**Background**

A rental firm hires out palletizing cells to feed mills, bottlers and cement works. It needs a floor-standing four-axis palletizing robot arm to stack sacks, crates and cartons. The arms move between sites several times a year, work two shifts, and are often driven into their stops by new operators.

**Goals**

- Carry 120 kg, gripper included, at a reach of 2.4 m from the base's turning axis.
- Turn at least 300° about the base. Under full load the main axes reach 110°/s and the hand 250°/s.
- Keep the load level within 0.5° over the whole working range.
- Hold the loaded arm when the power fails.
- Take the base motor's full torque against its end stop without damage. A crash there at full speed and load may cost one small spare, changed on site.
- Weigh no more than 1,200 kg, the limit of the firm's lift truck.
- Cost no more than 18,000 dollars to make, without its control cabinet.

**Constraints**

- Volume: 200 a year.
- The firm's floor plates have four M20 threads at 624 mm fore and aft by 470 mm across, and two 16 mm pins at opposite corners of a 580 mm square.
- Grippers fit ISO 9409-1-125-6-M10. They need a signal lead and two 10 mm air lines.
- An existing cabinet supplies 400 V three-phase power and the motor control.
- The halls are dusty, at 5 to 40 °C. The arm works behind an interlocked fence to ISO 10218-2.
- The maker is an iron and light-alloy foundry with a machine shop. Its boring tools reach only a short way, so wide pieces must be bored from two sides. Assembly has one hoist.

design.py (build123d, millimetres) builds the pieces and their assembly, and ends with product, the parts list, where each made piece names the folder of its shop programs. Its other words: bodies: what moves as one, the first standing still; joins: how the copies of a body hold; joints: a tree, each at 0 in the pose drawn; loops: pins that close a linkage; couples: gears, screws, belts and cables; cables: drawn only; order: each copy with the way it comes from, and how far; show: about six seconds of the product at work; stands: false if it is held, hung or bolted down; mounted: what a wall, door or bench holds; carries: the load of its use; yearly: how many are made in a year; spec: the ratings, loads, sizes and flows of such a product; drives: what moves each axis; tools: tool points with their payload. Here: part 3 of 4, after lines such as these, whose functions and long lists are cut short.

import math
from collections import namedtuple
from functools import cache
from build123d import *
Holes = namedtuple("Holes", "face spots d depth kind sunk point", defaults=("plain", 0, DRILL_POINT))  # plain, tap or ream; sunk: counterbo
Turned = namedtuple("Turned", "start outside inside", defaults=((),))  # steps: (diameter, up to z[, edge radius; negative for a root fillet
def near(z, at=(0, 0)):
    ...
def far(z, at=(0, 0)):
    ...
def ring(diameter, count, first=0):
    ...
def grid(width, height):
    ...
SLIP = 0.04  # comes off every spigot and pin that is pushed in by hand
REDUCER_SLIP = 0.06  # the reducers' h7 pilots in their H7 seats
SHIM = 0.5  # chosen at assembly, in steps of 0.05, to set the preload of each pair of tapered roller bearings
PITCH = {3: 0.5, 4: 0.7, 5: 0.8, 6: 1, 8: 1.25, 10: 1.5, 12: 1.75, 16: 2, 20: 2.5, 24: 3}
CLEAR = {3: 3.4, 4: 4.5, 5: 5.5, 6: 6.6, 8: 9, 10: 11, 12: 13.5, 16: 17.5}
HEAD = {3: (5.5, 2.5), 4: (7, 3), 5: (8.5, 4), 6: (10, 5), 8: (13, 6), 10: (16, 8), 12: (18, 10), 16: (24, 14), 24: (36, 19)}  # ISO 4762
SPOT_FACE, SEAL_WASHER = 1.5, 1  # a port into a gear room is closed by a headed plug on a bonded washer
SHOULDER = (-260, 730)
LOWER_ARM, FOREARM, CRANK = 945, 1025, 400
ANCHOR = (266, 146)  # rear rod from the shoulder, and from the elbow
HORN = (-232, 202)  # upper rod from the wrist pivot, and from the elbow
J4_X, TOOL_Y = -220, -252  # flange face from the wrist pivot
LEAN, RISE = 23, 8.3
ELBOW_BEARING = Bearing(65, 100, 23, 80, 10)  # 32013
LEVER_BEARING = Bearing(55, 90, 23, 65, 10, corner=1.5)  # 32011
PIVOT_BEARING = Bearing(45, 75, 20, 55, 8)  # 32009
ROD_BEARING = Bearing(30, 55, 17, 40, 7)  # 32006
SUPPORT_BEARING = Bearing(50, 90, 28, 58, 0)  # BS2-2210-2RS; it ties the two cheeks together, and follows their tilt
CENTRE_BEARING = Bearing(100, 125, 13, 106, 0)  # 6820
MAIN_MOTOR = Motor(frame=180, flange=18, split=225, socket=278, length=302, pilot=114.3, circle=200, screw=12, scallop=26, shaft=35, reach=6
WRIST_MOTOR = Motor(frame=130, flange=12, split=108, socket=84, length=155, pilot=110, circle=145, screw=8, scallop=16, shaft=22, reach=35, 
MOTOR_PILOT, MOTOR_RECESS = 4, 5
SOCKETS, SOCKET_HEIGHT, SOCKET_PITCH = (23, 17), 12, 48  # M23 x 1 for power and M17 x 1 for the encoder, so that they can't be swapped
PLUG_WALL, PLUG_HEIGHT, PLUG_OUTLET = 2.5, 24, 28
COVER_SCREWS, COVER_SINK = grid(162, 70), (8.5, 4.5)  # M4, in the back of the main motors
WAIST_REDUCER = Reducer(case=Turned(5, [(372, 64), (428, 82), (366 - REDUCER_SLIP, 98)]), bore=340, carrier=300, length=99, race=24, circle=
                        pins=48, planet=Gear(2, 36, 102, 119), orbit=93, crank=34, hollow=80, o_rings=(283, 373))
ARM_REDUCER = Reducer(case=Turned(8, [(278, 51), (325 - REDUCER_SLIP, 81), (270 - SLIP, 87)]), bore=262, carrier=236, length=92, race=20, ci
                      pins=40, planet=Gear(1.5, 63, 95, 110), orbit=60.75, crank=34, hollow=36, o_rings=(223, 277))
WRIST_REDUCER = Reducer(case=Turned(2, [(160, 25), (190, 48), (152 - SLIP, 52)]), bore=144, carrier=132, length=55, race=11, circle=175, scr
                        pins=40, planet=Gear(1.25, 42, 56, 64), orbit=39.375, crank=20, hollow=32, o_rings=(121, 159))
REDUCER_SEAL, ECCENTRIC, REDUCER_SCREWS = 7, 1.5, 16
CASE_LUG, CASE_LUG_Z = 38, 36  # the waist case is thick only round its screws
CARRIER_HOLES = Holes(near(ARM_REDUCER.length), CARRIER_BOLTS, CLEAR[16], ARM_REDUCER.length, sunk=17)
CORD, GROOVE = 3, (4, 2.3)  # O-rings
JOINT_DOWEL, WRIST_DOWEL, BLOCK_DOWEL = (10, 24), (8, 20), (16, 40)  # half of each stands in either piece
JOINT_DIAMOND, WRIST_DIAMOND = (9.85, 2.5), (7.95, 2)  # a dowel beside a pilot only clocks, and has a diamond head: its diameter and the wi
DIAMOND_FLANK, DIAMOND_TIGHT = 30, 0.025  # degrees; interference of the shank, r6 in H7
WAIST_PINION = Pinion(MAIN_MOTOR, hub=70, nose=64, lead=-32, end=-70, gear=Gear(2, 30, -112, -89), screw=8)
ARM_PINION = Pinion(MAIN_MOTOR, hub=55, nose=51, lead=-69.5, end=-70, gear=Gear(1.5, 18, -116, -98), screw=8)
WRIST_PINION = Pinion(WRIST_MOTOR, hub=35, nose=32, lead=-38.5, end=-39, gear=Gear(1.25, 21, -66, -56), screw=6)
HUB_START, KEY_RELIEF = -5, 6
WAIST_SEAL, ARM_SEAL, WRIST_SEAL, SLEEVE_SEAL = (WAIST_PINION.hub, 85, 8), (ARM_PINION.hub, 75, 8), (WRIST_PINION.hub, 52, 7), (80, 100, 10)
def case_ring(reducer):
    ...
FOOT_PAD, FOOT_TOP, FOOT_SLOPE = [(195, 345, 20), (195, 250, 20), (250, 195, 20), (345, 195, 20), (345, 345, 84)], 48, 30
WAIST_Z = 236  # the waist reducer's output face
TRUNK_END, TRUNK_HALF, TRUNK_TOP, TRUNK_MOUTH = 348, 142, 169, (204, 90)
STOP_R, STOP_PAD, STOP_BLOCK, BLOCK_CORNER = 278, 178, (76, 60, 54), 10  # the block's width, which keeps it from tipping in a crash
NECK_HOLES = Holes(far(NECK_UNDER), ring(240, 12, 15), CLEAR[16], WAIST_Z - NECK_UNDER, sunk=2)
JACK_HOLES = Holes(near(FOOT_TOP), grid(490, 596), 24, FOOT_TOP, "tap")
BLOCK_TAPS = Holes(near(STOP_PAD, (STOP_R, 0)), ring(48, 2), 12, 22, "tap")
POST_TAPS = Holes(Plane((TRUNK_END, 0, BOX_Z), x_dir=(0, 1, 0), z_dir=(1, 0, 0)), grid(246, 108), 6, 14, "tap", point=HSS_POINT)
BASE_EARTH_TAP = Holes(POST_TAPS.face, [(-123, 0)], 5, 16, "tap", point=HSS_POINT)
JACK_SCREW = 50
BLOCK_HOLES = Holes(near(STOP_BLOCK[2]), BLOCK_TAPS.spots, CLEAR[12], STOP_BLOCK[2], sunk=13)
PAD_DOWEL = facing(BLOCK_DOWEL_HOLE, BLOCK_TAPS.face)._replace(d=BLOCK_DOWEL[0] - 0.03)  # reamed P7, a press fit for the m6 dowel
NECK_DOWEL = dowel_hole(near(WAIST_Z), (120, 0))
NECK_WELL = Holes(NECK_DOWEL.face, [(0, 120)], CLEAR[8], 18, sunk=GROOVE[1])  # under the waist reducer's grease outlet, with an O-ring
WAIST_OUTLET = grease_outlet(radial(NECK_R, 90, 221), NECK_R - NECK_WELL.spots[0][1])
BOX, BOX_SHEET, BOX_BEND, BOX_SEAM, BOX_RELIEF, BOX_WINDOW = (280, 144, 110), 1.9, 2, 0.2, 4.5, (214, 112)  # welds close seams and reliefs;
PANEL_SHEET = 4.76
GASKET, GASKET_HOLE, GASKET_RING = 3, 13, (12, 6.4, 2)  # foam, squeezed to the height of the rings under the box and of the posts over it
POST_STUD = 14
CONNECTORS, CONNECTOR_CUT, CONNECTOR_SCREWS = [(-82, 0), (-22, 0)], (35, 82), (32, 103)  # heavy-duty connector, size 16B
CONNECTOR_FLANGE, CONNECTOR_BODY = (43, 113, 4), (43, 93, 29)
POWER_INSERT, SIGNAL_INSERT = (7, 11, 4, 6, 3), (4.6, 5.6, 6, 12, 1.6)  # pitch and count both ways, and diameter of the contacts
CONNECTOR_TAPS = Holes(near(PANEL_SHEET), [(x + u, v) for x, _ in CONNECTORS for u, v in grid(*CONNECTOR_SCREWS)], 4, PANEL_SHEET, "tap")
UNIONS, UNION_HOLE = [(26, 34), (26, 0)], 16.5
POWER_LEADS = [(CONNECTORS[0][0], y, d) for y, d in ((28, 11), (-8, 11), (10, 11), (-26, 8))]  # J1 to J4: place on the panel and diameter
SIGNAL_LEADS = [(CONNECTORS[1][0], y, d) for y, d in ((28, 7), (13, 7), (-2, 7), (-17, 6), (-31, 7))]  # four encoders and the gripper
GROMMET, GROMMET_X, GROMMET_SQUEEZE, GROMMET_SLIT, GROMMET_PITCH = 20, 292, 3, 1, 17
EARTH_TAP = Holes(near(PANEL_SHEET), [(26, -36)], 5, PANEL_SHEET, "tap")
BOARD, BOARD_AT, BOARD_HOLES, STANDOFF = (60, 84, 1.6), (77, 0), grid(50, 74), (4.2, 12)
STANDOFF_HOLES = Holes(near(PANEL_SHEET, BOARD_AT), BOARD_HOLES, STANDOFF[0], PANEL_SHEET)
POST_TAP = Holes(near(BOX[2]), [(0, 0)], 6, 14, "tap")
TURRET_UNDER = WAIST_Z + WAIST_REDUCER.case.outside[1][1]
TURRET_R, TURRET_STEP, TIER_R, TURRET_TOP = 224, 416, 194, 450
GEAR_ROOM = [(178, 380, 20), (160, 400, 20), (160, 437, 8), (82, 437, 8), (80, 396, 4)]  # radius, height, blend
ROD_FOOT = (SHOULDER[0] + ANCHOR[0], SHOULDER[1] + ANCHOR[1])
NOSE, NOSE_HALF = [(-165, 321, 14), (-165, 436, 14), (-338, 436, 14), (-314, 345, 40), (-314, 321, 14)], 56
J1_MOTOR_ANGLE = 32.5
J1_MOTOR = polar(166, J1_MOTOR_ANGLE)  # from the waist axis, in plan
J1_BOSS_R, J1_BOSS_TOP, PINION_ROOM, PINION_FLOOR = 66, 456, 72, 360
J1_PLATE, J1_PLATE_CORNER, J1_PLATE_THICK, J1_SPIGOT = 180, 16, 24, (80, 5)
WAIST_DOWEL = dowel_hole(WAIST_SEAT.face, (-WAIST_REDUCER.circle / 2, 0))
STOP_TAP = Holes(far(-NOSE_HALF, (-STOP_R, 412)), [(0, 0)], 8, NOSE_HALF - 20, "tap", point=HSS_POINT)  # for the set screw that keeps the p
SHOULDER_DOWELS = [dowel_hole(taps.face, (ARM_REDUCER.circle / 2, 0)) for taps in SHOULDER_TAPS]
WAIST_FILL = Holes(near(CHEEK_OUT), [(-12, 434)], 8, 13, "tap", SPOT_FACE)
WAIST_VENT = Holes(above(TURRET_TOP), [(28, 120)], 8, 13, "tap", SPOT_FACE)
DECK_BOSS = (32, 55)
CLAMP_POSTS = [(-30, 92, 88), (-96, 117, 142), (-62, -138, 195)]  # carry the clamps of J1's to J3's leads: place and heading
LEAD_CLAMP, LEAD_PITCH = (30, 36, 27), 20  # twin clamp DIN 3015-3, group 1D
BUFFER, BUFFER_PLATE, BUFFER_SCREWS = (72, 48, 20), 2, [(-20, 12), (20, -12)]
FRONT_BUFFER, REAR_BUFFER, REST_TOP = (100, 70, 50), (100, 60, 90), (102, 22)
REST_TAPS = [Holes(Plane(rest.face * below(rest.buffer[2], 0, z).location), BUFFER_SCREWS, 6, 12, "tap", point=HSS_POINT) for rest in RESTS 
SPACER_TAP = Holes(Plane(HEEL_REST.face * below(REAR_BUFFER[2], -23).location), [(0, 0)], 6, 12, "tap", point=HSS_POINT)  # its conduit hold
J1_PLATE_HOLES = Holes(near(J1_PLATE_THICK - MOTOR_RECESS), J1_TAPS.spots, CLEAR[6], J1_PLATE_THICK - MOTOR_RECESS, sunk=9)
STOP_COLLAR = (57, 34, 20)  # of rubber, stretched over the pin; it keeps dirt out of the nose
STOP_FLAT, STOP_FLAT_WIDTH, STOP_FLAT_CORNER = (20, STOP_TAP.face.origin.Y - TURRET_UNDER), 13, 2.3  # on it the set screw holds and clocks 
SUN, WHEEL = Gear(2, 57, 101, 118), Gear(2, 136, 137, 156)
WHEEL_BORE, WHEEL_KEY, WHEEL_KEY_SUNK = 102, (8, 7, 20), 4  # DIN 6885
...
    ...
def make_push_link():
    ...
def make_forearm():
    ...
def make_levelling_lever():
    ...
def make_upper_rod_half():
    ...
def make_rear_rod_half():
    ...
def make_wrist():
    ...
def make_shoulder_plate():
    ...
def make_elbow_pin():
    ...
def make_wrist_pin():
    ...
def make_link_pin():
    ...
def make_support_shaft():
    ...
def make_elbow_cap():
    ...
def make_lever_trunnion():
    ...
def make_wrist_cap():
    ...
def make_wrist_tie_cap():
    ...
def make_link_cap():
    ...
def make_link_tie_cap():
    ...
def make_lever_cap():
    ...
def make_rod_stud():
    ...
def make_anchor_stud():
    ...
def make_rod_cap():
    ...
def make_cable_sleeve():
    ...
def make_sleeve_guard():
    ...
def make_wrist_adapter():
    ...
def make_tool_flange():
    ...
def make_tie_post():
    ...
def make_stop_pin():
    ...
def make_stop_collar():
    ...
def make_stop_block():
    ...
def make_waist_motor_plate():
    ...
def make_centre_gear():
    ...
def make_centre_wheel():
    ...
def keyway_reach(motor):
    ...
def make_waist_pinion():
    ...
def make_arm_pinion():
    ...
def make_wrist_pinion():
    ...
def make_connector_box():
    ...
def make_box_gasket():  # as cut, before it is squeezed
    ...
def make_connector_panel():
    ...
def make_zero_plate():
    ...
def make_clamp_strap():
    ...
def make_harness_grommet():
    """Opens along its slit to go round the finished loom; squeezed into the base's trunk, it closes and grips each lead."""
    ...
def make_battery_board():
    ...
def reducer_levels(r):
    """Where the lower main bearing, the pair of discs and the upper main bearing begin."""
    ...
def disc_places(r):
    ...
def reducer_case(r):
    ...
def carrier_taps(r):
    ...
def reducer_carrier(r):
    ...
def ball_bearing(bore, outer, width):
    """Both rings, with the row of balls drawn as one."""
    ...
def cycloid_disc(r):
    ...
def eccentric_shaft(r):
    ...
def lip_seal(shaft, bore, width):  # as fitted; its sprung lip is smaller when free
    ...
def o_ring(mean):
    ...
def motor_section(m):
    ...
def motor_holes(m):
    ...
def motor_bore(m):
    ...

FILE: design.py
def motor_frame(m):
    with BuildPart() as part:
        with BuildSketch():
            RectangleRounded(m.frame, m.frame, 16)
        extrude(amount=m.flange)
        extrude(motor_section(m), amount=m.split)
        add(turned(Turned(-MOTOR_PILOT, [(m.pilot - SLIP, 2)])))
        if m.socket < m.split:
            add([place * tube(d, 0, -2, SOCKET_HEIGHT) for place, d in zip(sockets(m), SOCKETS)])
        add(tube(motor_bore(m), 0, m.flange, m.split - 10), mode=Mode.SUBTRACT)
        add(tube(m.shaft + 0.06, 0, -MOTOR_PILOT, m.split), mode=Mode.SUBTRACT)
        add(drilled(motor_holes(m)), mode=Mode.SUBTRACT)
    return part.part


def sockets(m):
    """Power and encoder socket, on the -Y side; their X points to the motor's flange."""
    return [Plane((way * SOCKET_PITCH / 2, -m.frame / 2, m.socket), x_dir=(0, 0, -1), z_dir=(0, -1, 0)).location for way in (1, -1)]


def motor_cover(m):
    with BuildPart() as part:
        extrude(Pos(0, 0, m.split) * motor_section(m), amount=m.length - m.split)
        levels = part.edges().group_by(Axis.Z)
        chamfer(levels[0] + levels[-1], 1.5)
        add(tube(motor_bore(m), 0, m.split, m.length - 4), mode=Mode.SUBTRACT)
        if m.socket > m.split:
            add([place * tube(d, 0, -2, SOCKET_HEIGHT) for place, d in zip(sockets(m), SOCKETS)])
        if m is MAIN_MOTOR:
            with Locations(*[(*spot, m.length - COVER_SINK[1]) for spot in COVER_SCREWS]):
                Cylinder(COVER_SINK[0] / 2, COVER_SINK[1], align=(Align.CENTER, Align.CENTER, Align.MIN), mode=Mode.SUBTRACT)
                add(cap_screw(4, 10))
    return part.part


def motor_stator(m):
    with BuildPart() as part:
        add(tube(motor_bore(m), 0.6 * motor_bore(m), m.flange + 18, m.split - 28))
        add(tube(motor_bore(m) - 14, 0.6 * motor_bore(m) + 8, m.flange + 4, m.split - 14))  # winding heads
    return part.part


def key_place(m):
    return Plane((keyway_reach(m) - 0.3 - m.key[1], 0, KEY_RELIEF + 2 + m.key[2] / 2 - m.reach), x_dir=(0, 0, 1), z_dir=(1, 0, 0)).location


def parallel_key(size):
    wide, high, long = size
    with BuildPart() as part:
        with BuildSketch():
            SlotOverall(long, wide)
        extrude(amount=high)
    return part.part


def shaft_tap(m):
    return Holes(far(-m.reach), [(0, 0)], *((8, 22) if m is MAIN_MOTOR else (6, 16)), "tap")


def motor_rotor(m):
    with BuildPart() as part:
        add(turned(Turned(-m.reach, [(m.shaft, m.flange + 0.05), (m.shaft + 8, m.flange + 18), (0.6 * motor_bore(m) - 1.5, m.split - 28), (m.shaft + 8, m.split - 10.05),
                                     (m.shaft, (m.split + m.length) / 2 - 1), (10, m.length - 12)])))
        add(key_place(m) * parallel_key(m.key), mode=Mode.SUBTRACT)
        add(drilled(shaft_tap(m)), mode=Mode.SUBTRACT)
    return part.part


def motor_brake(m):
    """Magnet, friction disc and end plate."""
    d, end = motor_bore(m) - 10, (m.split + m.length) / 2
    return turned(Turned(m.split, [(d, end - 10), (d - 24, end - 5), (d, end)], [(m.shaft + 0.2, end)]))


def motor_encoder(m):
    return turned(Turned((m.split + m.length) / 2, [(58, m.length - 8)], [(10.1, m.length - 11), (0, m.length - 8)]))


def servo_plug(socket):
    """Angled plug; the cable leaves along X."""
    top, nut_d = SOCKET_HEIGHT + PLUG_HEIGHT, socket + 2 * PLUG_WALL
    with BuildPart() as part:
        add(turned(Turned(0, [(nut_d, SOCKET_HEIGHT + 2), (nut_d - 3, top, socket / 2 - 1.5)], [(socket, SOCKET_HEIGHT + 0.5, 0), (0, top)])))
        add(Plane.YZ.shift_origin((0, 0, PLUG_HEIGHT)).location * tube(socket - 4, 0, 0, PLUG_OUTLET))
    return part.part


# ---- Other bought parts
@cache
def cap_screw(d, length):
    head, key = HEAD[d]
    with BuildPart() as part:
        add(spun([(0, -length, 0), (d / 2 - 0.5, -length, 0), (d / 2, 0.5 - length, 0), (d / 2, 0, 0), (head / 2, 0, 0), (head / 2, 0.9 * d, 0), (0.45 * head, d, 0), (0, d, 0)]))
        with BuildSketch(Plane.XY.offset(d)):
            RegularPolygon(key / 2, 6, major_radius=False)
        extrude(amount=-0.55 * d, mode=Mode.SUBTRACT)
    return part.part


def countersunk_screw(d, length):
    with BuildPart() as part:
        add(spun([(0, -length, 0), (d / 2, -length, 0), (d / 2, (d - COUNTERSINK) / 2, 0), (COUNTERSINK / 2, 0, 0), (0, 0, 0)]))
        with BuildSketch():
            RegularPolygon(3, 6, major_radius=False)
        extrude(amount=-4.4, mode=Mode.SUBTRACT)
    return part.part


def hexagon(flats, low, high):
    with BuildPart() as part:
        with BuildSketch(Plane.XY.offset(low)):
            RegularPolygon(flats / 2, 6, major_radius=False)
        extrude(amount=high - low)
    return part.part


def nut(d, flats, height):
    with BuildPart() as part:
        add(hexagon(flats, 0, height))
        Hole(d / 2)
    return part.part


def lock_nut():
    with BuildPart() as part:
        add(nut(10, 16, 8.4))
        add(turned(Turned(8.4, [(15, 11.4, 1)], [(10, 11.4, 0)])))
    return part.part


def diamond_pin(d, length, head, land):
    """Its round shank is pressed in under z = 0. The head bears only on its lands, at +Y and -Y, and gives way along X."""
    slope = math.tan(math.radians(DIAMOND_FLANK))
    tip = (math.sqrt(head ** 2 - land ** 2) + land / slope) / 2
    with BuildPart() as part:
        add(turned(Turned(-length / 2, [(d + DIAMOND_TIGHT, 0), (head, length / 2)])))
        with BuildSketch():
            Circle(d)
            Polygon((tip * slope, 0), (0, tip), (-tip * slope, 0), (0, -tip), align=None, mode=Mode.SUBTRACT)
        extrude(amount=length / 2, mode=Mode.SUBTRACT)
    return part.part


def shim(bore, outer):
    return tube(outer - 0.1, bore + 0.1, 0, SHIM)


def raceway(b, z):
    """Radius of a tapered cup at z from its back face."""
    return b.outer / 2 - 5.5 + z * 0.22


def bearing_cup(b):
    top = 0.76 * b.width
    return spun([(raceway(b, 0), 0, 0), (b.outer / 2, 0, 1), (b.outer / 2, top, 0), (raceway(b, top), top, 0)])


def bearing_cone(b):
    """Inner ring, with the rollers drawn as one."""
    rib = b.width - 3
    return spun([(b.bore / 2, 1, 0), (raceway(b, 1) - 0.03, 1, 0), (raceway(b, rib) - 0.03, rib, 0), (b.land / 2 - 0.5, rib, 0), (b.land / 2 - 0.5, b.width, 0), (b.bore / 2, b.width, b.corner)])


def bearing_ring(b, outer):
    """One ring of a ball bearing; the balls go with the outer, and run in the groove of the inner."""
    section = (b.outer - b.bore) / 2
    with BuildPart() as part:
        with BuildSketch(Plane.XZ):
            with Locations(((b.bore + b.outer) / 4, b.width / 2)):
                chamfer(Rectangle(section, b.width).vertices(), 0.5)
                with Locations(((-0.3 if outer else 0.3) * section, 0)):
                    Rectangle(section, b.width, mode=Mode.SUBTRACT)
                Circle(0.3 * section + (0 if outer else 0.03), mode=Mode.ADD if outer else Mode.SUBTRACT)
        revolve(axis=Axis.Z)
    return part.part


def spherical_ring(b, outer):
    """One ring of a spherical roller bearing; the rollers and seals are drawn as one with the inner."""
    with BuildPart() as part:
        with BuildSketch(Plane.XZ):
            with Locations(((b.bore + b.outer) / 4, b.width / 2)):
                chamfer(Rectangle((b.outer - b.bore) / 2, b.width).vertices(), 0.5)
            with Locations((0, b.width / 2)):
                Circle(b.outer / 2 - 4 - (0 if outer else 0.03), mode=Mode.SUBTRACT if outer else Mode.INTERSECT)
        revolve(axis=Axis.Z)
    return part.part


def grease_nipple():
    with BuildPart() as part:
        add(turned(Turned(-8, [(8, 0, 0), (5, 10, 0), (6.5, 15, 2.5)])))
        add(hexagon(14, 0, 6))
    return part.part


def set_screw(d, length):
    with BuildPart() as part:
        add(tube(d, 0, -length, 0))
        add(hexagon(d / 2, -3, 0), mode=Mode.SUBTRACT)
    return part.part


def lead_clamp(*leads):  # both shells and the cover plate are drawn as one
    with BuildPart() as part:
        with BuildSketch(Plane.YZ):
            with Locations((0, LEAD_CLAMP[2] / 2)):
                RectangleRounded(*LEAD_CLAMP[1:], 2)
            for side, (*_, d) in zip((1, -1), leads):
                with Locations((side * LEAD_PITCH / 2, LEAD_CLAMP[2] / 2)):
                    Circle(d / 2, mode=Mode.SUBTRACT)
        extrude(amount=LEAD_CLAMP[0] / 2, both=True)
        Hole(CLEAR[6] / 2)
    return part.part


def buffer(size):  # the steel plate that its screws clamp is drawn as one with it
    with BuildPart() as part:
        with BuildSketch():
            RectangleRounded(*size[:2], 5)
        extrude(amount=size[2])
        fillet(part.edges().group_by(Axis.Z)[-1], 3)
        add(drilled(Holes(near(size[2]), BUFFER_SCREWS, CLEAR[6], size[2], sunk=size[2] - BUFFER_PLATE)), mode=Mode.SUBTRACT)
    return part.part


def conduit_holder():  # without its hinge and the rubber liner that grips the conduit
    wide, long = HOLDER
    with BuildPart() as part:
        with BuildSketch(Plane.YZ):
            Rectangle(wide - 14, HOLDER_HEIGHT, align=(Align.CENTER, Align.MIN))
            with Locations((0, HOLDER_HEIGHT)):
                Circle(wide / 2)
                Circle(CONDUIT / 2 + 1, mode=Mode.SUBTRACT)
        extrude(amount=long / 2, both=True)
        add(drilled(HOLDER_TAP), mode=Mode.SUBTRACT)
    return part.part


def box_post():
    with BuildPart() as part:
        add(hexagon(10, 0, POST_TAP.face.origin.Z))
        add(tube(6, 0, -POST_STUD, 0))
        add(drilled(POST_TAP), mode=Mode.SUBTRACT)
    return part.part


def deck_spacer():
    with BuildPart() as part:
        add(hexagon(13, 0, DECK_SPACER))
        add(tube(6, 0, -9, DECK_SPACER + 9))
    return part.part


def heavy_connector(insert):
    """Bulkhead housing with its insert and two locking levers."""
    wide, high, deep = CONNECTOR_BODY
    with BuildPart() as part:
        for size, reach in ((CONNECTOR_FLANGE, CONNECTOR_FLANGE[2]), (CONNECTOR_BODY, deep), ([v - 1 for v in CONNECTOR_CUT], -14)):
            with BuildSketch():
                RectangleRounded(*size[:2], 4)
            extrude(amount=reach)
        with BuildSketch(Plane.XY.offset(deep)):
            RectangleRounded(*CONNECTOR_CUT, 2)
            with GridLocations(*insert[:4]):
                Circle(insert[4] / 2, mode=Mode.SUBTRACT)
        extrude(amount=-12, mode=Mode.SUBTRACT)
        for way in (1, -1):
            with BuildSketch(Plane.YZ.offset(wide / 2), Plane.YZ.offset(-wide / 2 - 2)):
                with Locations((way * 42, 23)):
                    SlotCenterToCenter(26, 12, rotation=way * 25)
            extrude(amount=2)
            with Locations((0, way * 58, 29)):
                Cylinder(2.5, wide, rotation=(0, 90, 0))
        add(drilled(Holes(near(CONNECTOR_FLANGE[2]), grid(*CONNECTOR_SCREWS), CLEAR[4], CONNECTOR_FLANGE[2])), mode=Mode.SUBTRACT)
    return part.part


def ring_lug():
    with BuildPart() as part:
        with BuildSketch():
            Circle(5)
            Rectangle(12, 5, align=(Align.MAX, Align.CENTER))
            Circle(2.65, mode=Mode.SUBTRACT)
        extrude(amount=1)
        with Locations((-14, 0, 2.7)):
            Cylinder(3, 8, rotation=(0, 90, 0))
    return part.part


def air_union():
    with BuildPart() as part:
        add(tube(16, 0, -20, 16))
        add(hexagon(19, 0, 10))
        Hole(5)
    return part.part


# ---- Where the links stand
def about(place, angle):
    """A side view with its origin at that place, turned by the angle."""
    return Pos(place.position) * SIDE * Rot(0, 0, angle)


SIDE, OVER = Rot(90, 0, 0), Rot(0, 180, 0)
AT_SHOULDER = SIDE * Pos(*SHOULDER)
AT_ARM, AT_CRANK = about(AT_SHOULDER, 90 - LEAN), about(AT_SHOULDER, -RISE)
AT_FOREARM = about(AT_ARM * Pos(LOWER_ARM, 0), -RISE)
AT_LEVER, AT_WRIST = about(AT_FOREARM, 0), about(AT_FOREARM * Pos(-FOREARM, 0), 0)
AT_LINK = about(AT_CRANK * Pos(CRANK, 0, LINK_Z), 90 - LEAN)
AT_UPPER_ROD = about(AT_WRIST * Pos(*HORN, UPPER_ROD_Z), -RISE)
AT_REAR_ROD = about(AT_SHOULDER * Pos(*ANCHOR, REAR_ROD_Z), 90 - LEAN)
AT_WAIST, AT_BOWL = Pos(0, 0, WAIST_Z), AT_WRIST * Pos(J4_X, 0) * UPRIGHT
AT_J4, AT_TOOL = AT_BOWL * Pos(0, 0, J4_OUTPUT), AT_BOWL * Pos(0, 0, TOOL_Y)
AT_J1_PLATE = Pos(*J1_MOTOR, J1_BOSS_TOP)
AT_TRUNK = POST_TAPS.face.location
AT_BOX, AT_GROMMET = AT_TRUNK * Pos(0, 0, GASKET_RING[2]), AT_TRUNK * Pos(0, 0, GROMMET_X - TRUNK_END)
AT_PANEL = AT_BOX * Pos(0, 0, BOX_SHEET + BOX[2])
AT_BOARD = AT_PANEL * Pos(*BOARD_AT, PANEL_SHEET - STANDOFF[1]) * OVER
CHEEKS = [AT_SHOULDER * OVER, AT_SHOULDER]  # J2, J3
CASES = [cheek * Pos(0, 0, OUTPUT_Z) for cheek in CHEEKS]
PLATES = [CHEEKS[0] * Rot(0, 0, 3 * 360 / REDUCER_SCREWS), CHEEKS[1]]  # J2's motor turns a flat to the rear rod, which clears it over the buffers' stroke
CARRIERS = [AT_ARM * ARM_HUB_TAPS.face.location, AT_CRANK * CRANK_HUB_TAPS.face.location]
MOTORS = [AT_J1_PLATE * Pos(0, 0, J1_PLATE_THICK) * Rot(0, 0, 180), *[plate * Pos(0, 0, MOTOR_Z) for plate in PLATES]]
AT_J4_MOTOR = AT_BOWL * Pos(0, 0, J4_MOTOR) * Rot(0, 0, 90)
PINION_PHASE = J1_MOTOR_ANGLE * (1 + WHEEL.teeth / WAIST_PINION.gear.teeth) + 180 / WAIST_PINION.gear.teeth
ROTORS = [MOTORS[0] * Rot(0, 0, PINION_PHASE), *[carrier * Pos(0, 0, MOTOR_Z - OUTPUT_Z) for carrier in CARRIERS]]
AT_J4_ROTOR = AT_BOWL * Pos(0, 0, J4_MOTOR) * Rot(0, 0, 180)
PLUGS = [motor * socket for motor in MOTORS for socket in sockets(MAIN_MOTOR)] + [AT_J4_MOTOR * socket for socket in sockets(WRIST_MOTOR)]
STUDS = [AT_WRIST * far(HORN_OUT, HORN).location, AT_LEVER * Pos(*HORN, LEVER_IN), AT_LEVER * far(ANCHOR_Z, ANCHOR).location, SIDE * far(ANCHOR_Z, ROD_FOOT).location]
ROD_CAPS = [stud * Pos(0, 0, STUD_END + SHIM) for stud in STUDS] + [stud * OVER * Pos(0, 0, STUD_SEAT) for stud in STUDS[:3]]
JOINTS = [AT_UPPER_ROD * ROD_JOINTS[0].location, AT_REAR_ROD * ROD_JOINTS[1].location]
AT_STRAP = AT_ARM * STRAP_TAPS.face.location
EARTHS = [AT_PANEL * Pos(*EARTH_TAP.spots[0]) * Rot(180, 0, 0), on(BASE_EARTH_TAP, GASKET_RING[2] + BOX_SHEET)[0] * Rot(0, 0, 90)]
AT_SPACER, AT_GUARD = SIDE * SPACER_TAP.face.location, AT_WAIST * Pos(0, 0, SLEEVE.outside[-1][1] - SLEEVE_GUARD.inside[0][1])
HOLDERS = [AT_STRAP * Rot(180, 0, 0), *[AT_FOREARM * place * Rot(180, 0, 0) for place in on(BELLY_HOLES, -BELLY_HOLES.depth)],
           AT_SPACER * Pos(0, 0, DECK_SPACER), AT_ARM * on(FOOT_HOLDER, -FOOT_HOLDER.depth)[0] * Rot(180, 0, 0)]
ZEROS = [AT_FOREARM * FOREARM_ZERO.face.location, AT_WRIST * WRIST_ZERO.face.location]
CLAMPS = [*[Pos(x, y, TURRET_TOP + DECK_BOSS[1]) * Rot(0, 0, heading) for x, y, heading in CLAMP_POSTS], AT_WRIST * CLAMP_PAD.face.location * Rot(0, 0, -90)]
BUFFERS = [AT_ARM * taps.face.location for taps in BUFFER_TAPS] + [SIDE * taps.face.location for taps in REST_TAPS]
OUTLETS = [link * outlet[0].face.location for link, outlet in ((Pos(), WAIST_OUTLET), (AT_ARM, ARM_OUTLET), (AT_CRANK, CRANK_OUTLET), (AT_TOOL, FLANGE_OUTLET))]
PORTS = [*[plate * port for plate, port in zip(PLATES, on(PLATE_PORTS))], SIDE * on(WAIST_FILL)[0], SIDE * on(WAIST_VENT)[0], *[AT_BOWL * port for port in on(ADAPTER_PORTS)]]
AT_STOP_PIN = Pos(-STOP_R, 0, TURRET_UNDER)


def seated(link, bores, depth):
    """Places that deep inside the mouths of a link's bores."""
    return [link * seat.face.location * Pos(0, 0, -depth) for seat in bores]


def pivot_seats(depth):
    return seated(AT_LINK, LINK_SEATS, depth) + seated(AT_FOREARM, NOSE_SEATS, depth)


def rod_seats(depth):
    return [place for rod, length in ((AT_UPPER_ROD, FOREARM), (AT_REAR_ROD, LOWER_ARM)) for x in (0, length) for place in seated(rod * Pos(x, 0), ROD_SEATS, depth)]


def each(places, piece):
    return [place * piece for place in places]


def screws(places, holes, d, length, lift=0):
    return each([place * spot for place in places for spot in on(holes, lift)], cap_screw(d, length))


def dowels(places, size):
    return each([place * Pos(0, 0, -size[1] / 2) for place in places], turned(Turned(0, [size])))


def clocking(link, holes, pressed=True):
    """Where a diamond pin stands, with its X on the line to the pilot; pressed: its shank is in these holes, and else its head."""
    x, y = holes.spots[0]
    return link * on(holes)[0] * Rot(0, 0, math.degrees(math.atan2(y, x))) * (Pos() if pressed else OVER)


def main_bearings(r, places):
    return each([place * Pos(0, 0, z) for place in places for z in reducer_levels(r)[::2]], ball_bearing(r.carrier - 7.94, r.bore, r.race))


def main_seals(r, places):
    return each([place * Pos(0, 0, r.case.start + REDUCER_SEAL) * OVER for place in places], lip_seal(r.carrier - REDUCER_SLIP, r.bore, REDUCER_SEAL))


def discs(r, places):
    return each([place * disc for place in places for disc in disc_places(r)], cycloid_disc(r))


def planets(r, places):
    return [place * Pos(*spot) for place in places for spot in ring(2 * r.orbit, 3)]


def carrier_rings(r, places):
    return each([place * Pos(0, 0, GROOVE[1] / 2) for place in places], o_ring(r.o_rings[0]))


def case_rings(r, places):
    return each([place * Pos(0, 0, r.case.outside[1][1] - GROOVE[1] / 2) for place in places], o_ring(r.o_rings[1]))


def motor_seals(places, seal):
    return each([place * Pos(0, 0, -MOTOR_RECESS - 2 - seal[2]) for place in places], lip_seal(*seal))


def seal_washer(d):
    return tube(HEAD[d][0] + 1, d + 0.7, 0, SEAL_WASHER)


def end_screws(places, pinion, length):
    return each([place * far(pinion.gear.low - SEAL_WASHER).location for place in places], cap_screw(pinion.screw, length))


def end_washers(places, pinion):
    return each([place * far(pinion.gear.low).location for place in places], seal_washer(pinion.screw))


def spigot_ring(place, shape):
    root, end, _ = shape.outside[2]
    return place * Pos(0, 0, end - GROOVE[0] / 2) * o_ring(math.floor(root) + CORD)


def seal_of(b):
    return lip_seal(b.land, b.outer, b.seal)


if __name__ == "__main__":
    link_caps = [link * taps.face.location for link, bores in ((AT_CRANK, CRANK_BORES), (AT_FOREARM, TAIL_BORES)) for taps in cap_taps(bores)]
    elbow_caps, wrist_caps = seated(AT_FOREARM, ELBOW_BORES, 0), seated(AT_WRIST, WRIST_BORES, 0)
    lever_cap = elbow_caps[1] * Pos(0, 0, JOURNAL[1])

    elbow_races = seated(AT_ARM, ELBOW_SEATS, ELBOW_BEARING.width + ELBOW_BEARING.seal)
    lever_races = seated(AT_LEVER, LEVER_SEATS, LEVER_BEARING.width + LEVER_BEARING.seal)
    pivot_races, rod_races = pivot_seats(PIVOT_BEARING.width + PIVOT_BEARING.seal), rod_seats(ROD_BEARING.width + ROD_BEARING.seal)
    centre_races = [AT_WAIST * Pos(0, 0, WAIST_REDUCER.length - CENTRE_BEARING.width), Pos(0, 0, GEAR_ROOM[-1][1])]
    support_race, centre_gear = AT_ARM * Pos(0, 0, SUPPORT_SHAFT.start), AT_WAIST * Rot(0, 0, 180)
    joint_dowels = [clocking(Pos(), NECK_DOWEL), clocking(SIDE, WAIST_DOWEL, pressed=False), clocking(SIDE, SHOULDER_DOWELS[1]), clocking(SIDE, SHOULDER_DOWELS[0]),
                    clocking(AT_ARM, ARM_HUB_DOWEL), clocking(AT_CRANK, CRANK_HUB_DOWEL, pressed=False)]
    assembly = Compound(children=[
        Pos() * make_base(),  # Base-1
        BLOCK_TAPS.face.location * make_stop_block(),  # Stop block-1
        *dowels(on(PAD_DOWEL), BLOCK_DOWEL),  # Block dowel
        *each(joint_dowels, diamond_pin(*JOINT_DOWEL, *JOINT_DIAMOND)),  # Joint dowel
        *screws([BLOCK_TAPS.face.location], BLOCK_HOLES, 12, 60),  # Block screw
        *screws([Pos()], JACK_HOLES, 24, JACK_SCREW, JACK_SCREW - FOOT_TOP),  # Jack screw
        *each(on(POST_TAPS, GASKET_RING[2] + BOX_SHEET), box_post()),  # Box post
        *each(on(POST_TAPS) + on(BASE_EARTH_TAP), tube(*GASKET_RING[:2], 0, GASKET_RING[2])),  # Gasket ring
        *each([AT_TRUNK, AT_PANEL * Pos(0, 0, -GASKET)], make_box_gasket()),  # Box gasket
        AT_BOX * make_connector_box(),  # Connector box-1
        AT_PANEL * make_connector_panel(),  # Connector panel-1
        *each([AT_PANEL * Pos(*spot, PANEL_SHEET) for spot in POST_TAPS.spots], cap_screw(6, 16)),  # Panel screw
        AT_PANEL * Pos(*CONNECTORS[0], PANEL_SHEET) * heavy_connector(POWER_INSERT),  # Base connector-1
        AT_PANEL * Pos(*CONNECTORS[1], PANEL_SHEET) * heavy_connector(SIGNAL_INSERT),  # Signal connector-1
        *screws([AT_PANEL], CONNECTOR_TAPS, 4, 10, CONNECTOR_FLANGE[2]),  # Connector screw
        *each([AT_PANEL * Pos(*spot, PANEL_SHEET) for spot in UNIONS], air_union()),  # Air union
        *each([AT_PANEL * Pos(*spot, -5) for spot in UNIONS], nut(16, 19, 5)),  # Union nut
        *each([AT_PANEL * on(EARTH_TAP)[0], EARTHS[1] * Pos(0, 0, 2)], cap_screw(5, 16)),  # Earth screw
        *each(EARTHS, tube(10, 5.3, 0, 1)),  # Earth lock washer
        *each([earth * Pos(0, 0, 1) for earth in EARTHS], ring_lug()),  # Earth lug
        EARTHS[0] * Pos(0, 0, 2) * nut(5, 8, 4.7),  # Earth nut-1
        AT_GROMMET * make_harness_grommet(),  # Harness grommet-1
        *each([AT_PANEL * place * OVER for place in on(STANDOFF_HOLES)], tube(STANDOFF[0], 3, 0, STANDOFF[1])),  # Standoff
        AT_BOARD * make_battery_board(),  # Battery board-1
        *each([AT_BOARD * Pos(*spot, BOARD[2]) for spot in BOARD_HOLES], cap_screw(3, 8)),  # Board screw

        AT_WAIST * reducer_case(WAIST_REDUCER),  # Waist case-1
        AT_WAIST * reducer_carrier(WAIST_REDUCER),  # Waist carrier-1
        *main_bearings(WAIST_REDUCER, [AT_WAIST]),  # Waist main bearing
        *main_seals(WAIST_REDUCER, [AT_WAIST]),  # Waist main seal
        *discs(WAIST_REDUCER, [AT_WAIST]),  # Waist disc
        *each(planets(WAIST_REDUCER, [AT_WAIST]), eccentric_shaft(WAIST_REDUCER)),  # Waist planet
        *carrier_rings(WAIST_REDUCER, [AT_WAIST]),  # Waist carrier O-ring
        *case_rings(WAIST_REDUCER, [AT_WAIST]),  # Waist case O-ring
        *each([on(NECK_WELL, GROOVE[1] / 2)[0], AT_TOOL * on(FLANGE_WELL, GROOVE[1] / 2)[0]], o_ring(NECK_WELL.d + CORD)),  # Outlet O-ring
        *screws([Pos()], NECK_HOLES, 16, 50),  # Neck screw
        *each([AT_WAIST * far(CASE_LUG_Z, spot).location for spot in case_ring(WAIST_REDUCER)], cap_screw(12, 70)),  # Waist screw
        AT_WAIST * make_cable_sleeve(),  # Cable sleeve-1
        *screws([AT_WAIST], SLEEVE_HOLES, 5, 16),  # Sleeve screw
        spigot_ring(AT_WAIST, SLEEVE),  # Sleeve O-ring-1
        AT_GUARD * make_sleeve_guard(),  # Sleeve guard-1
        *each([AT_GUARD * taps.face.location for taps in GUARD_TAPS], set_screw(4, 10)),  # Guard screw
        Pos(0, 0, TURRET_TOP - SLEEVE_SEAL[2]) * lip_seal(*SLEEVE_SEAL),  # Sleeve seal-1
        centre_gear * make_centre_gear(),  # Centre gear-1
        centre_gear * make_centre_wheel(),  # Centre wheel-1
        centre_gear * KEY_SEAT.location * parallel_key(WHEEL_KEY),  # Wheel key-1
        centre_races[0] * bearing_ring(CENTRE_BEARING, outer=True),  # Waist input bearing outer-1
        centre_races[0] * bearing_ring(CENTRE_BEARING, outer=False),  # Waist input bearing inner-1
        centre_races[1] * bearing_ring(CENTRE_BEARING, outer=True),  # Centre bearing outer-1
        centre_races[1] * bearing_ring(CENTRE_BEARING, outer=False),  # Centre bearing inner-1
        SIDE * make_turret(),  # Turret-1
        AT_STOP_PIN * make_stop_pin(),  # Stop pin-1
        AT_STOP_PIN * Pos(0, 0, -STOP_COLLAR[2]) * make_stop_collar(),  # Stop collar-1
        SIDE * on(STOP_TAP, 25 + STOP_FLAT[0] - NOSE_HALF)[0] * set_screw(8, 25),  # Stop screw-1
        AT_J1_PLATE * make_waist_motor_plate(),  # Waist motor plate-1
        AT_J1_PLATE * Pos(0, 0, -J1_SPIGOT[1] - GROOVE[1] / 2) * o_ring(J1_SPIGOT[0] - CORD),  # Motor plate O-ring-1
        *screws([AT_J1_PLATE], J1_PLATE_HOLES, 6, 20),  # Motor plate screw
        *motor_seals(MOTORS[:1], WAIST_SEAL),  # Waist input seal
        ROTORS[0] * make_waist_pinion(),  # Waist pinion-1
        *end_screws(ROTORS[:1], WAIST_PINION, 65),  # Waist pinion screw
        *end_washers(ROTORS[:1], WAIST_PINION),  # Waist pinion washer

        *each(MOTORS, motor_frame(MAIN_MOTOR)),  # Main motor
        *each(MOTORS, motor_stator(MAIN_MOTOR)),  # Main stator
        *each(ROTORS, motor_rotor(MAIN_MOTOR)),  # Main rotor
        *each(MOTORS, motor_brake(MAIN_MOTOR)),  # Main brake
        *each(MOTORS, motor_encoder(MAIN_MOTOR)),  # Main encoder
        *each(MOTORS, motor_cover(MAIN_MOTOR)),  # Main motor cover
        *each([rotor * key_place(MAIN_MOTOR) for rotor in ROTORS], parallel_key(MAIN_MOTOR.key)),  # Main key
        *screws(MOTORS, motor_holes(MAIN_MOTOR), 12, 35),  # Main motor screw
        *each(PLUGS[::2], servo_plug(SOCKETS[0])),  # Servo plug
        *each(PLUGS[1::2], servo_plug(SOCKETS[1])),  # Encoder plug
        *each(CLAMPS[:3], lead_clamp(POWER_LEADS[0], SIGNAL_LEADS[0])),  # Lead clamp
        CLAMPS[3] * lead_clamp(POWER_LEADS[3], SIGNAL_LEADS[3]),  # Wrist lead clamp-1
        *each([clamp * Pos(0, 0, LEAD_CLAMP[2]) for clamp in CLAMPS], cap_screw(6, 40)),  # Clamp screw

        *each(CASES, reducer_case(ARM_REDUCER)),  # Arm case
        *each(CARRIERS, reducer_carrier(ARM_REDUCER)),  # Arm carrier
        *main_bearings(ARM_REDUCER, CASES),  # Arm main bearing
        *main_seals(ARM_REDUCER, CASES),  # Arm main seal
        *discs(ARM_REDUCER, CARRIERS),  # Arm disc
        *each(planets(ARM_REDUCER, CARRIERS), eccentric_shaft(ARM_REDUCER)),  # Arm planet
        *carrier_rings(ARM_REDUCER, CARRIERS),  # Arm carrier O-ring
        *case_rings(ARM_REDUCER, CASES),  # Arm case O-ring
        *screws(CARRIERS, CARRIER_HOLES, 16, 100),  # Carrier screw
        *each(PLATES, make_shoulder_plate()),  # Shoulder plate
        *screws(PLATES, PLATE_HOLES, 12, 110),  # Shoulder screw
        *motor_seals(MOTORS[1:], ARM_SEAL),  # Arm input seal
        *each(ROTORS[1:], make_arm_pinion()),  # Arm pinion
        *end_screws(ROTORS[1:], ARM_PINION, 70),  # Arm pinion screw
        *end_washers(ROTORS[1:], ARM_PINION),  # Arm pinion washer
        *each([plate * port for plate, port in zip(PLATES, on(PLATE_PORTS)[::-1])], grease_nipple()),  # Grease nipple
        *each(PORTS, seal_washer(8)),  # Port washer
        *each([port * Pos(0, 0, SEAL_WASHER) for port in PORTS], cap_screw(8, 10)),  # Port plug
        *each([*OUTLETS, elbow_caps[0] * on(PULLER_TAP)[0]], set_screw(8, 8)),  # Grease plug

        AT_ARM * make_lower_arm(),  # Lower arm-1
        *each(BUFFERS[:4], buffer(BUFFER)),  # Buffer
        *each(BUFFERS[4:6], buffer(FRONT_BUFFER)),  # Front buffer
        *each(BUFFERS[6:], buffer(REAR_BUFFER)),  # Rear buffer
        *each([place * Pos(*spot, BUFFER_PLATE) for place in BUFFERS for spot in BUFFER_SCREWS], cap_screw(6, 12)),  # Buffer screw
        AT_STRAP * make_clamp_strap(),  # Clamp strap-1
        *each([AT_STRAP * Pos(*spot, STRAP[2]) for spot in [(0, 0), *STRAP_TAPS.spots]], cap_screw(6, 12)),  # Strap screw
        AT_SPACER * deck_spacer(),  # Deck spacer-1
        *each(HOLDERS, conduit_holder()),  # Conduit holder
        *screws([AT_FOREARM], BELLY_HOLES, 6, 25) + screws([AT_ARM], FOOT_HOLDER, 6, 25),  # Holder screw
        AT_CRANK * make_crank(),  # Crank-1
        AT_CRANK * make_support_shaft(),  # Support shaft-1
        support_race * spherical_ring(SUPPORT_BEARING, outer=True),  # Support bearing outer-1
        support_race * spherical_ring(SUPPORT_BEARING, outer=False),  # Support bearing inner-1
        AT_LINK * make_push_link(),  # Push link-1
        *each([AT_LINK, AT_LINK * Pos(LOWER_ARM, 0)], make_link_pin()),  # Link pin
        *each(link_caps[::2], make_link_cap()),  # Link cap
        *each(link_caps[1::2], make_link_tie_cap()),  # Link tie cap
        *screws(link_caps[1::2], LINK_TIE_HOLE, *LINK_TIE[:2]),  # Link tie screw
        *each([*[AT_LINK * Pos(x, 0, -LINK_TIE.half - SHIM) for x in (0, LOWER_ARM)], AT_WRIST * Pos(0, 0, -LONG_TIE.half - SHIM)], shim(35, PIVOT_BEARING.bore)),  # Pin shim
        *screws(link_caps, LINK_CAP_HOLES, 5, 12),  # Link cap screw
        *each(pivot_races, bearing_cup(PIVOT_BEARING)),  # Pivot cup
        *each(pivot_races, bearing_cone(PIVOT_BEARING)),  # Pivot cone
        *each(pivot_seats(PIVOT_BEARING.seal), seal_of(PIVOT_BEARING)),  # Pivot seal
        *each(pivot_seats(PIVOT_BEARING.seal), shim(PIVOT_BEARING.bore, PIVOT_BEARING.land)),  # Pivot shim

        AT_FOREARM * make_forearm(),  # Forearm-1
        AT_FOREARM * make_elbow_pin(),  # Elbow pin-1
        *each(elbow_races, bearing_cup(ELBOW_BEARING)),  # Elbow cup
        *each(elbow_races, bearing_cone(ELBOW_BEARING)),  # Elbow cone
        *each(seated(AT_ARM, ELBOW_SEATS, ELBOW_BEARING.seal), seal_of(ELBOW_BEARING)),  # Elbow seal
        *each(seated(AT_ARM, ELBOW_SEATS, ELBOW_BEARING.seal), shim(ELBOW_BEARING.bore, ELBOW_BEARING.land)),  # Elbow shim
        elbow_caps[0] * make_elbow_cap(),  # Elbow cap-1
        elbow_caps[1] * make_lever_trunnion(),  # Lever trunnion-1
        *screws(elbow_caps, ELBOW_CAP_HOLES, 8, 16),  # Elbow screw
        *screws(elbow_caps[1:], ELBOW_TIE_HOLE, *LONG_TIE[:2]) + screws(wrist_caps[1:], WRIST_TIE_HOLE, *LONG_TIE[:2]),  # Tie screw
        AT_FOREARM * Pos(0, 0, -LONG_TIE.half - SHIM) * shim(52, ELBOW_BEARING.bore),  # Elbow pin shim-1
        AT_LEVER * make_levelling_lever(),  # Levelling lever-1
        *each(lever_races, bearing_cup(LEVER_BEARING)),  # Lever cup
        *each(lever_races, bearing_cone(LEVER_BEARING)),  # Lever cone
        *each(seated(AT_LEVER, LEVER_SEATS, LEVER_BEARING.seal), seal_of(LEVER_BEARING)),  # Lever seal
        lever_cap * make_lever_cap(),  # Lever cap-1
        lever_cap * Pos(0, 0, -SHIM) * shim(45, LEVER_BEARING.bore),  # Lever shim-1
        *screws([lever_cap], LEVER_CAP_HOLES, 5, 25),  # Lever screw
        *each([AT_UPPER_ROD, AT_UPPER_ROD * Pos(FOREARM, 0) * OVER], make_upper_rod_half()),  # Upper rod half
        *each([AT_REAR_ROD, AT_REAR_ROD * Pos(LOWER_ARM, 0) * OVER], make_rear_rod_half()),  # Rear rod half
        *each([joint * Pos(*spot, -8) for joint in JOINTS for spot in ROD_DOWELS], turned(Turned(0, [(6, 16)]))),  # Rod dowel
        *each([joint * Pos(*spot, ROD_FLANGE_SEAT) for joint in JOINTS for spot in ROD_BOLTS], cap_screw(10, 45)),  # Rod bolt
        *each([joint * far(-ROD_FLANGE_SEAT, spot).location * Rot(0, 0, 90) for joint in JOINTS for spot in ROD_BOLTS], lock_nut()),  # Rod nut
        *each(STUDS[:3], make_rod_stud()),  # Rod stud
        STUDS[3] * make_anchor_stud(),  # Anchor stud-1
        *each([stud * Pos(0, 0, STUD_END) for stud in STUDS], shim(20, 28)),  # Rod shim
        *each(ROD_CAPS, make_rod_cap()),  # Rod cap
        *each([cap * Pos(0, 0, ROD_CAP.outside[-1][1]) for cap in ROD_CAPS], countersunk_screw(10, 35)),  # Rod cap screw
        *screws([SIDE], ANCHOR_HOLE, 10, 30),  # Anchor stud screw
        *each(rod_races, bearing_cup(ROD_BEARING)),  # Rod cup
        *each(rod_races, bearing_cone(ROD_BEARING)),  # Rod cone
        *each(rod_seats(ROD_BEARING.seal), seal_of(ROD_BEARING)),  # Rod seal

        AT_WRIST * make_wrist(),  # Wrist-1
        AT_WRIST * make_wrist_pin(),  # Wrist pin-1
        wrist_caps[0] * make_wrist_cap(),  # Wrist cap-1
        wrist_caps[1] * make_wrist_tie_cap(),  # Wrist tie cap-1
        *screws(wrist_caps, WRIST_CAP_HOLES, 5, 16),  # Wrist cap screw
        *each(ZEROS, make_zero_plate()),  # Zero plate
        *each([zero * Pos(*spot, ZERO_PLATE[2]) for zero in ZEROS for spot in ZERO_SCREWS], cap_screw(5, 12)),  # Zero screw
        *each([AT_WRIST * place for place in on(TIE_TAPS)], make_tie_post()),  # Tie post
        AT_BOWL * make_wrist_adapter(),  # Wrist adapter-1
        *screws([AT_BOWL], ADAPTER_HOLES, 6, 25),  # Adapter screw
        AT_J4 * reducer_case(WRIST_REDUCER),  # Wrist case-1
        AT_J4 * reducer_carrier(WRIST_REDUCER),  # Wrist carrier-1
        *main_bearings(WRIST_REDUCER, [AT_J4]),  # Wrist main bearing
        *main_seals(WRIST_REDUCER, [AT_J4]),  # Wrist main seal
        *discs(WRIST_REDUCER, [AT_J4]),  # Wrist disc

        *each(planets(WRIST_REDUCER, [AT_J4]), eccentric_shaft(WRIST_REDUCER)),  # Wrist planet
        *carrier_rings(WRIST_REDUCER, [AT_J4]),  # Wrist carrier O-ring
        *case_rings(WRIST_REDUCER, [AT_J4]),  # Wrist case O-ring
        *each([AT_J4 * far(WRIST_REDUCER.case.outside[0][1], spot).location for spot in case_ring(WRIST_REDUCER)], cap_screw(8, 40)),  # Wrist case screw
        AT_J4_MOTOR * motor_frame(WRIST_MOTOR),  # Wrist motor-1
        AT_J4_MOTOR * motor_stator(WRIST_MOTOR),  # Wrist stator-1
        AT_J4_ROTOR * motor_rotor(WRIST_MOTOR),  # Wrist rotor-1
        AT_J4_MOTOR * motor_brake(WRIST_MOTOR),  # Wrist brake-1
        AT_J4_MOTOR * motor_encoder(WRIST_MOTOR),  # Wrist encoder-1
        AT_J4_MOTOR * motor_cover(WRIST_MOTOR),  # Wrist motor cover-1
        AT_J4_ROTOR * key_place(WRIST_MOTOR) * parallel_key(WRIST_MOTOR.key),  # Wrist key-1
        *screws([AT_J4_MOTOR], motor_holes(WRIST_MOTOR), 8, 25),  # Wrist motor screw
        *motor_seals([AT_J4_MOTOR], WRIST_SEAL),  # Wrist input seal
        AT_J4_ROTOR * make_wrist_pinion(),  # Wrist pinion-1
        *end_screws([AT_J4_ROTOR], WRIST_PINION, 45),  # Wrist pinion screw
        *end_washers([AT_J4_ROTOR], WRIST_PINION),  # Wrist pinion washer
        AT_TOOL * make_tool_flange(),  # Tool flange-1
        spigot_ring(AT_TOOL, TOOL_FLANGE),  # Flange O-ring-1
        *screws([AT_TOOL], FLANGE_HOLES, 10, 30),  # Flange screw
        *each([clocking(AT_WRIST, BOWL_DOWEL), clocking(AT_TOOL, FLANGE_DOWEL)], diamond_pin(*WRIST_DOWEL, *WRIST_DIAMOND)),  # Wrist dowel
    ])


# ---- The product
ORANGE, BLACK, STEEL, DARK = "#e8824f paint", "#202022 paint", "steel", "blackened steel"
IRON, SHAFT_STEEL, GEAR_STEEL, C45, SHEET = "ductile iron", "alloy steel 42CrMo4", "case-hardening steel 16MnCr5", "steel C45", "steel DC01"
UP, DOWN, NEAR, FAR, FRONT, REAR = (0, 0, 1), (0, 0, -1), (0, -1, 0), (0, 1, 0), (-1, 0, 0), (1, 0, 0)


def spot(place, *point):
    return [round(v, 3) for v in (place * Pos(*point)).position]


def way(place, *direction):
    return [round(v, 5) for v in ((place * Pos(*direction)).position - place.position).normalized()]


def copies(piece, first=1, last=None):
    return [f"{piece}-{k}" for k in range(first, (last or first) + 1)]


def lot(piece, size, k):
    """The copies that belong to the k-th of several like places."""
    return copies(piece, size * (k - 1) + 1, size * k)


def one(*pieces, k=1):
    return [f"{piece}-{k}" for piece in pieces]


def made(material, finish, *names):
    return {name: {"folder": name.lower().replace(" ", "_"), "material": material, "finish": finish} for name in names}


def bought(name, finish, grams=None, material="steel", **more):
    return {"bought": name, "finish": finish, **({"grams": grams, "material": material} if grams else {}), **more}


def tapped(*patterns):
    return [{"male": False, "d": h.d, "pitch": PITCH[h.d], "from": spot(p, 0, 0, 0), "to": spot(p, 0, 0, -h.depth)} for h in patterns for p in on(h)]


def thread(d, pitch, start, end, male=True, place=Pos()):
    return [{"male": male, "d": d, "pitch": pitch, "from": spot(place, 0, 0, start), "to": spot(place, 0, 0, end)}]


def rubber(name, grams):
    return bought(name, "black rubber", grams, "rubber NBR")


def shaft_seal(size):
    return rubber("radial shaft seal DIN 3760 {}x{}x{} NBR".format(*size), size[0] // 2)


def reducer_pieces(joint, r, name, finish, grams):
    case, carrier, bearing, seal, disc, planet = grams
    return {f"{joint} case": bought(name, finish, case), f"{joint} carrier": bought(name, STEEL, carrier, threads=tapped(*carrier_taps(r))),
            f"{joint} main bearing": bought(name, STEEL, bearing), f"{joint} main seal": rubber(name, seal),
            f"{joint} disc": bought(name, STEEL, disc), f"{joint} planet": bought(name, STEEL, planet),
            **{f"{joint} {seat} O-ring": bought(f"ORING {mean - CORD}x{CORD}", "black rubber") for seat, mean in zip(("carrier", "case"), r.o_rings)}}


def motor_pieces(kind, m, name, grams):
    frame, stator, rotor, brake, encoder, cover = grams
    threads = [t for place, d in zip(sockets(m), SOCKETS) for t in thread(d, 1, 0, SOCKET_HEIGHT, place=place)]
    return {f"{kind} motor": bought(name, BLACK, frame, "aluminium", threads=threads if m.socket < m.split else []), f"{kind} stator": bought(name, "copper", stator),
            f"{kind} rotor": bought(name, STEEL, rotor, threads=tapped(shaft_tap(m))), f"{kind} brake": bought(name, STEEL, brake),
            f"{kind} encoder": bought(name, "black plastic", encoder, "aluminium"),
            f"{kind} motor cover": bought(name, BLACK, cover, "aluminium", threads=threads if m.socket > m.split else [])}


def bearing_pieces(names, name, *grams):
    return {piece: bought(name, STEEL, mass) for piece, mass in zip(names, grams)}


WAIST_UNIT = "hollow cycloidal reducer, 3100 N m rated, with the lower bearing of its centre gear"
PIECES = {
    **made(IRON, BLACK, "Base"),
    **made(IRON, ORANGE, "Turret", "Shoulder plate", "Lower arm", "Crank", "Push link", "Forearm", "Levelling lever", "Rear rod half"),
    **made("aluminium A356", ORANGE, "Upper rod half", "Wrist"),
    **made(SHAFT_STEEL, STEEL, "Elbow pin", "Wrist pin", "Link pin", "Support shaft", "Rod stud", "Anchor stud"),
    **made(SHAFT_STEEL, ORANGE, "Lever trunnion"),
    **made(C45, ORANGE, "Elbow cap", "Wrist cap", "Wrist tie cap", "Link cap", "Link tie cap", "Lever cap", "Rod cap", "Waist motor plate"),
    **made(C45, DARK, "Tool flange", "Stop block", "Cable sleeve"),
    **made(SHAFT_STEEL, DARK, "Stop pin"),
    **made(GEAR_STEEL, STEEL, "Centre gear", "Centre wheel", "Waist pinion", "Arm pinion", "Wrist pinion"),
    **made("aluminium 6061-T6", ORANGE, "Wrist adapter"),
    **made("acetal (POM)", "black plastic", "Sleeve guard"),
    **made(SHEET, BLACK, "Connector box"),
    **made("mild steel S235", BLACK, "Connector panel", "Clamp strap"),
    **made("stainless steel 304", "stainless steel", "Zero plate"),
    **made("aluminium 6061-T6", "aluminium", "Tie post"),
    **made("rubber NBR", "black rubber", "Harness grommet", "Stop collar"),
    **made("foam", "black rubber", "Box gasket"),
    **made("FR4", "green plastic", "Battery board"),
    **reducer_pieces("Waist", WAIST_REDUCER, WAIST_UNIT, ORANGE, (27000, 28000, 3200, 200, 6500, 1100)),
    **reducer_pieces("Arm", ARM_REDUCER, "cycloidal reducer size 320E, ratio 141, 3136 N m rated", DARK, (10000, 20000, 1600, 100, 3600, 1250)),
    **reducer_pieces("Wrist", WRIST_REDUCER, "cycloidal reducer size 40E, ratio 81, 412 N m rated", ORANGE, (2700, 3800, 350, 20, 700, 230)),
    **motor_pieces("Main", MAIN_MOTOR, "AC servo motor 180 frame, 5.5 kW 400 V 17.5 A 35 N m, with PTC thermal protector, 24 V brake of 50 N m and absolute encoder", (5000, 9000, 7000, 2800, 150, 1050)),
    **motor_pieces("Wrist", WRIST_MOTOR, "AC servo motor 130 frame, 1 kW 400 V 3.5 A 4.8 N m, with PTC thermal protector, 24 V brake of 8 N m and absolute encoder", (1700, 2500, 1500, 1000, 100, 600)),
    **bearing_pieces(("Elbow cup", "Elbow cone"), "tapered roller bearing 32013, 65x100x23", 150, 480),
    **bearing_pieces(("Lever cup", "Lever cone"), "tapered roller bearing 32011, 55x90x23", 140, 420),
    **bearing_pieces(("Pivot cup", "Pivot cone"), "tapered roller bearing 32009, 45x75x20", 100, 240),
    **bearing_pieces(("Rod cup", "Rod cone"), "tapered roller bearing 32006, 30x55x17", 65, 105),
    **bearing_pieces(("Support bearing outer", "Support bearing inner"), "sealed spherical roller bearing BS2-2210-2RS, 50x90x28", 250, 450),
    **bearing_pieces(("Centre bearing outer", "Centre bearing inner"), "ball bearing 6820 C3, 100x125x13", 200, 110),
    **bearing_pieces(("Waist input bearing outer", "Waist input bearing inner"), WAIST_UNIT, 200, 110),
    **{f"{name} seal": shaft_seal((b.land, b.outer, b.seal)) for name, b in (("Elbow", ELBOW_BEARING), ("Lever", LEVER_BEARING), ("Pivot", PIVOT_BEARING), ("Rod", ROD_BEARING))},
    "Elbow shim": bought("shim washer 65x80x0.5", STEEL, 7), "Pin shim": bought("shim washer DIN 988 35x45x0.5", STEEL, 2.5),
    **{piece: bought("shim washer DIN 988 45x55x0.5", STEEL, 3) for piece in ("Lever shim", "Pivot shim")},
    "Elbow pin shim": bought("shim washer DIN 988 52x65x0.5", STEEL, 4.5), "Rod shim": bought("shim washer DIN 988 20x28x0.5", STEEL, 1.2),
    **{f"{place} washer": bought(f"bonded sealing washer {size}", "zinc steel", grams)
       for place, size, grams in (("Waist pinion", "8.7x14x1", 0.6), ("Arm pinion", "8.7x14x1", 0.6), ("Wrist pinion", "6.7x11x1", 0.4), ("Port", "8.7x14x1", 0.6))},
    **{f"{seat} O-ring": bought(f"ORING {bore}x{CORD}", "black rubber") for seat, bore in (("Sleeve", 75), ("Motor plate", 74), ("Flange", 27))},
    "Waist input seal": shaft_seal(WAIST_SEAL), "Arm input seal": shaft_seal(ARM_SEAL), "Wrist input seal": shaft_seal(WRIST_SEAL), "Sleeve seal": shaft_seal(SLEEVE_SEAL),
    "Main key": bought("parallel key DIN 6885 A 10x8x40", STEEL, 24), "Wrist key": bought("parallel key DIN 6885 A 6x6x18", STEEL, 5),
    "Wheel key": bought("parallel key DIN 6885 A 8x7x20", STEEL, 8),
    "Block dowel": bought("hardened dowel pin ISO 8734 {}m6x{}".format(*BLOCK_DOWEL), STEEL, 63),
    **{f"{place} dowel": bought("diamond locating pin {}r6x{}, head {} with lands of {}, hardened".format(*size, *head), STEEL, grams)
       for place, size, head, grams in (("Joint", JOINT_DOWEL, JOINT_DIAMOND, 12), ("Wrist", WRIST_DOWEL, WRIST_DIAMOND, 6.5))},
    **{piece: bought(name, "black plastic", grams, "zinc", threads=thread(socket, 1, 0, SOCKET_HEIGHT + 0.5, male=False))
       for socket, (piece, name, grams) in zip(SOCKETS, (("Servo plug", "angled keyed servo power plug M23, 6 poles, 630 V 30 A", 90),
                                                         ("Encoder plug", "angled keyed signal plug M17, 8 poles, 60 V 3.6 A", 50)))},
    "Base connector": bought("heavy-duty keyed connector size 16B, bulkhead housing with modular insert, 500 V, 12 x 40 A + 12 x 10 A + PE", "light grey paint", 300, "aluminium"),
    "Signal connector": bought("heavy-duty keyed connector size 16B, bulkhead housing with 72-pole insert, 10 A, crimps from 0.14 mm2", "light grey paint", 280, "aluminium"),
    "Gasket ring": bought("spacer ring 6.4x12x2", "zinc steel", 1.3), "Outlet O-ring": bought(f"ORING {NECK_WELL.d}x{CORD}", "black rubber"),
    **{piece: bought(f"twin clamp DIN 3015-3 1D with cover plate, for {sizes} mm", "black plastic", 40, "PA6") for piece, sizes in (("Lead clamp", "11 and 7"), ("Wrist lead clamp", "8 and 6"))},
    "Air union": bought("push-in bulkhead union for 10 mm tube", "nickel", 30, "brass", threads=thread(16, 1, 0, -20)),
    "Union nut": bought("bulkhead lock nut M16x1", "nickel", 5, "brass", threads=thread(16, 1, 0, 5, male=False)),
    "Box post": bought("hexagon spacer M6 male-female, 110 long", "zinc steel", 75, threads=thread(6, 1, 0, -POST_STUD) + tapped(POST_TAP)),
    "Deck spacer": bought("hexagon spacer M6 male-male, 13 across, 60 long", "zinc steel", 72, threads=thread(6, 1, 0, -9) + thread(6, 1, DECK_SPACER, DECK_SPACER + 9)),
    "Buffer": bought("polyurethane buffer pad 80 Shore A on a steel plate, 72x48x20", "#e8824f plastic", 120, "TPU"),
    **{piece: bought("polyurethane buffer block 90 Shore A on a steel plate, {}x{}x{}".format(*size), "#e8824f plastic", grams, "TPU")
       for piece, size, grams in (("Front buffer", FRONT_BUFFER, 500), ("Rear buffer", REAR_BUFFER, 700))},
    "Conduit holder": bought("conduit holder for 28 mm conduit, with M6 insert", "black plastic", 45, "PA6", threads=tapped(HOLDER_TAP)),
    "Grease nipple": bought("grease nipple DIN 71412 M8", "zinc steel", 12, threads=thread(8, PITCH[8], 0, -8)),
    "Jack screw": bought("socket cap screw M24x50", DARK, 320, threads=thread(24, PITCH[24], 0, -JACK_SCREW)), "Guard screw": bought("ISO4026 M4x10", DARK),
    "Tie screw": bought("socket cap screw DIN 912 M12x260", ORANGE, 245, threads=thread(12, PITCH[12], 49 - LONG_TIE.length, -LONG_TIE.length)),
    "Stop screw": bought("ISO4026 M8x25", DARK),
    "Grease plug": bought("ISO4026 M8x8", ORANGE), "Standoff": bought("STANDOFF M3x12", "zinc steel"), "Rod dowel": bought("ISO2338 6x16", STEEL),
    "Earth lug": bought("ring cable lug M5 for 6 mm2", "tin", 2, "copper"), "Earth lock washer": bought("serrated lock washer DIN 6798 A 5.3", "zinc steel", 0.4),
    "Earth nut": bought("ISO4032 M5", "zinc steel"), "Rod nut": bought("ISO7040 M10", ORANGE), "Rod cap screw": bought("ISO10642 M10x35", ORANGE),
    # Screws are class 12.9. Screws and posts go in with locking compound, headless plugs and nipples with thread sealant; neither is drawn
    **{name: bought(f"ISO4762 {size}", ORANGE) for name, size in {
        "Waist screw": "M12x70", "Shoulder screw": "M12x110", "Buffer screw": "M6x12", "Link cap screw": "M5x12", "Elbow screw": "M8x16", "Lever screw": "M5x25",
        "Rod bolt": "M10x45", "Wrist cap screw": "M5x16", "Adapter screw": "M6x25", "Wrist case screw": "M8x40", "Link tie screw": "M10x110", "Port plug": "M8x10"}.items()},
    **{name: bought(f"ISO4762 {size}", DARK) for name, size in {
        "Block screw": "M12x60", "Panel screw": "M6x16", "Connector screw": "M4x10", "Earth screw": "M5x16", "Board screw": "M3x8", "Neck screw": "M16x50",
        "Sleeve screw": "M5x16", "Motor plate screw": "M6x20", "Waist pinion screw": "M8x65", "Main motor screw": "M12x35", "Carrier screw": "M16x100",
        "Arm pinion screw": "M8x70", "Strap screw": "M6x12", "Holder screw": "M6x25", "Anchor stud screw": "M10x30", "Zero screw": "M5x12",
        "Wrist motor screw": "M8x25", "Wrist pinion screw": "M6x45", "Clamp screw": "M6x40", "Flange screw": "M10x30"}.items()},
}
PIECES["Wrist"]["threads"] = tapped(TIE_TAPS)
PIECES["Tie post"]["threads"] = thread(TIE_TAPS.d, PITCH[TIE_TAPS.d], TIE_POST.start, TIE_POST.outside[0][1])


def case_parts(joint, k=1):
    return one(f"{joint} case", f"{joint} main seal", k=k) + lot(f"{joint} main bearing", 2, k)
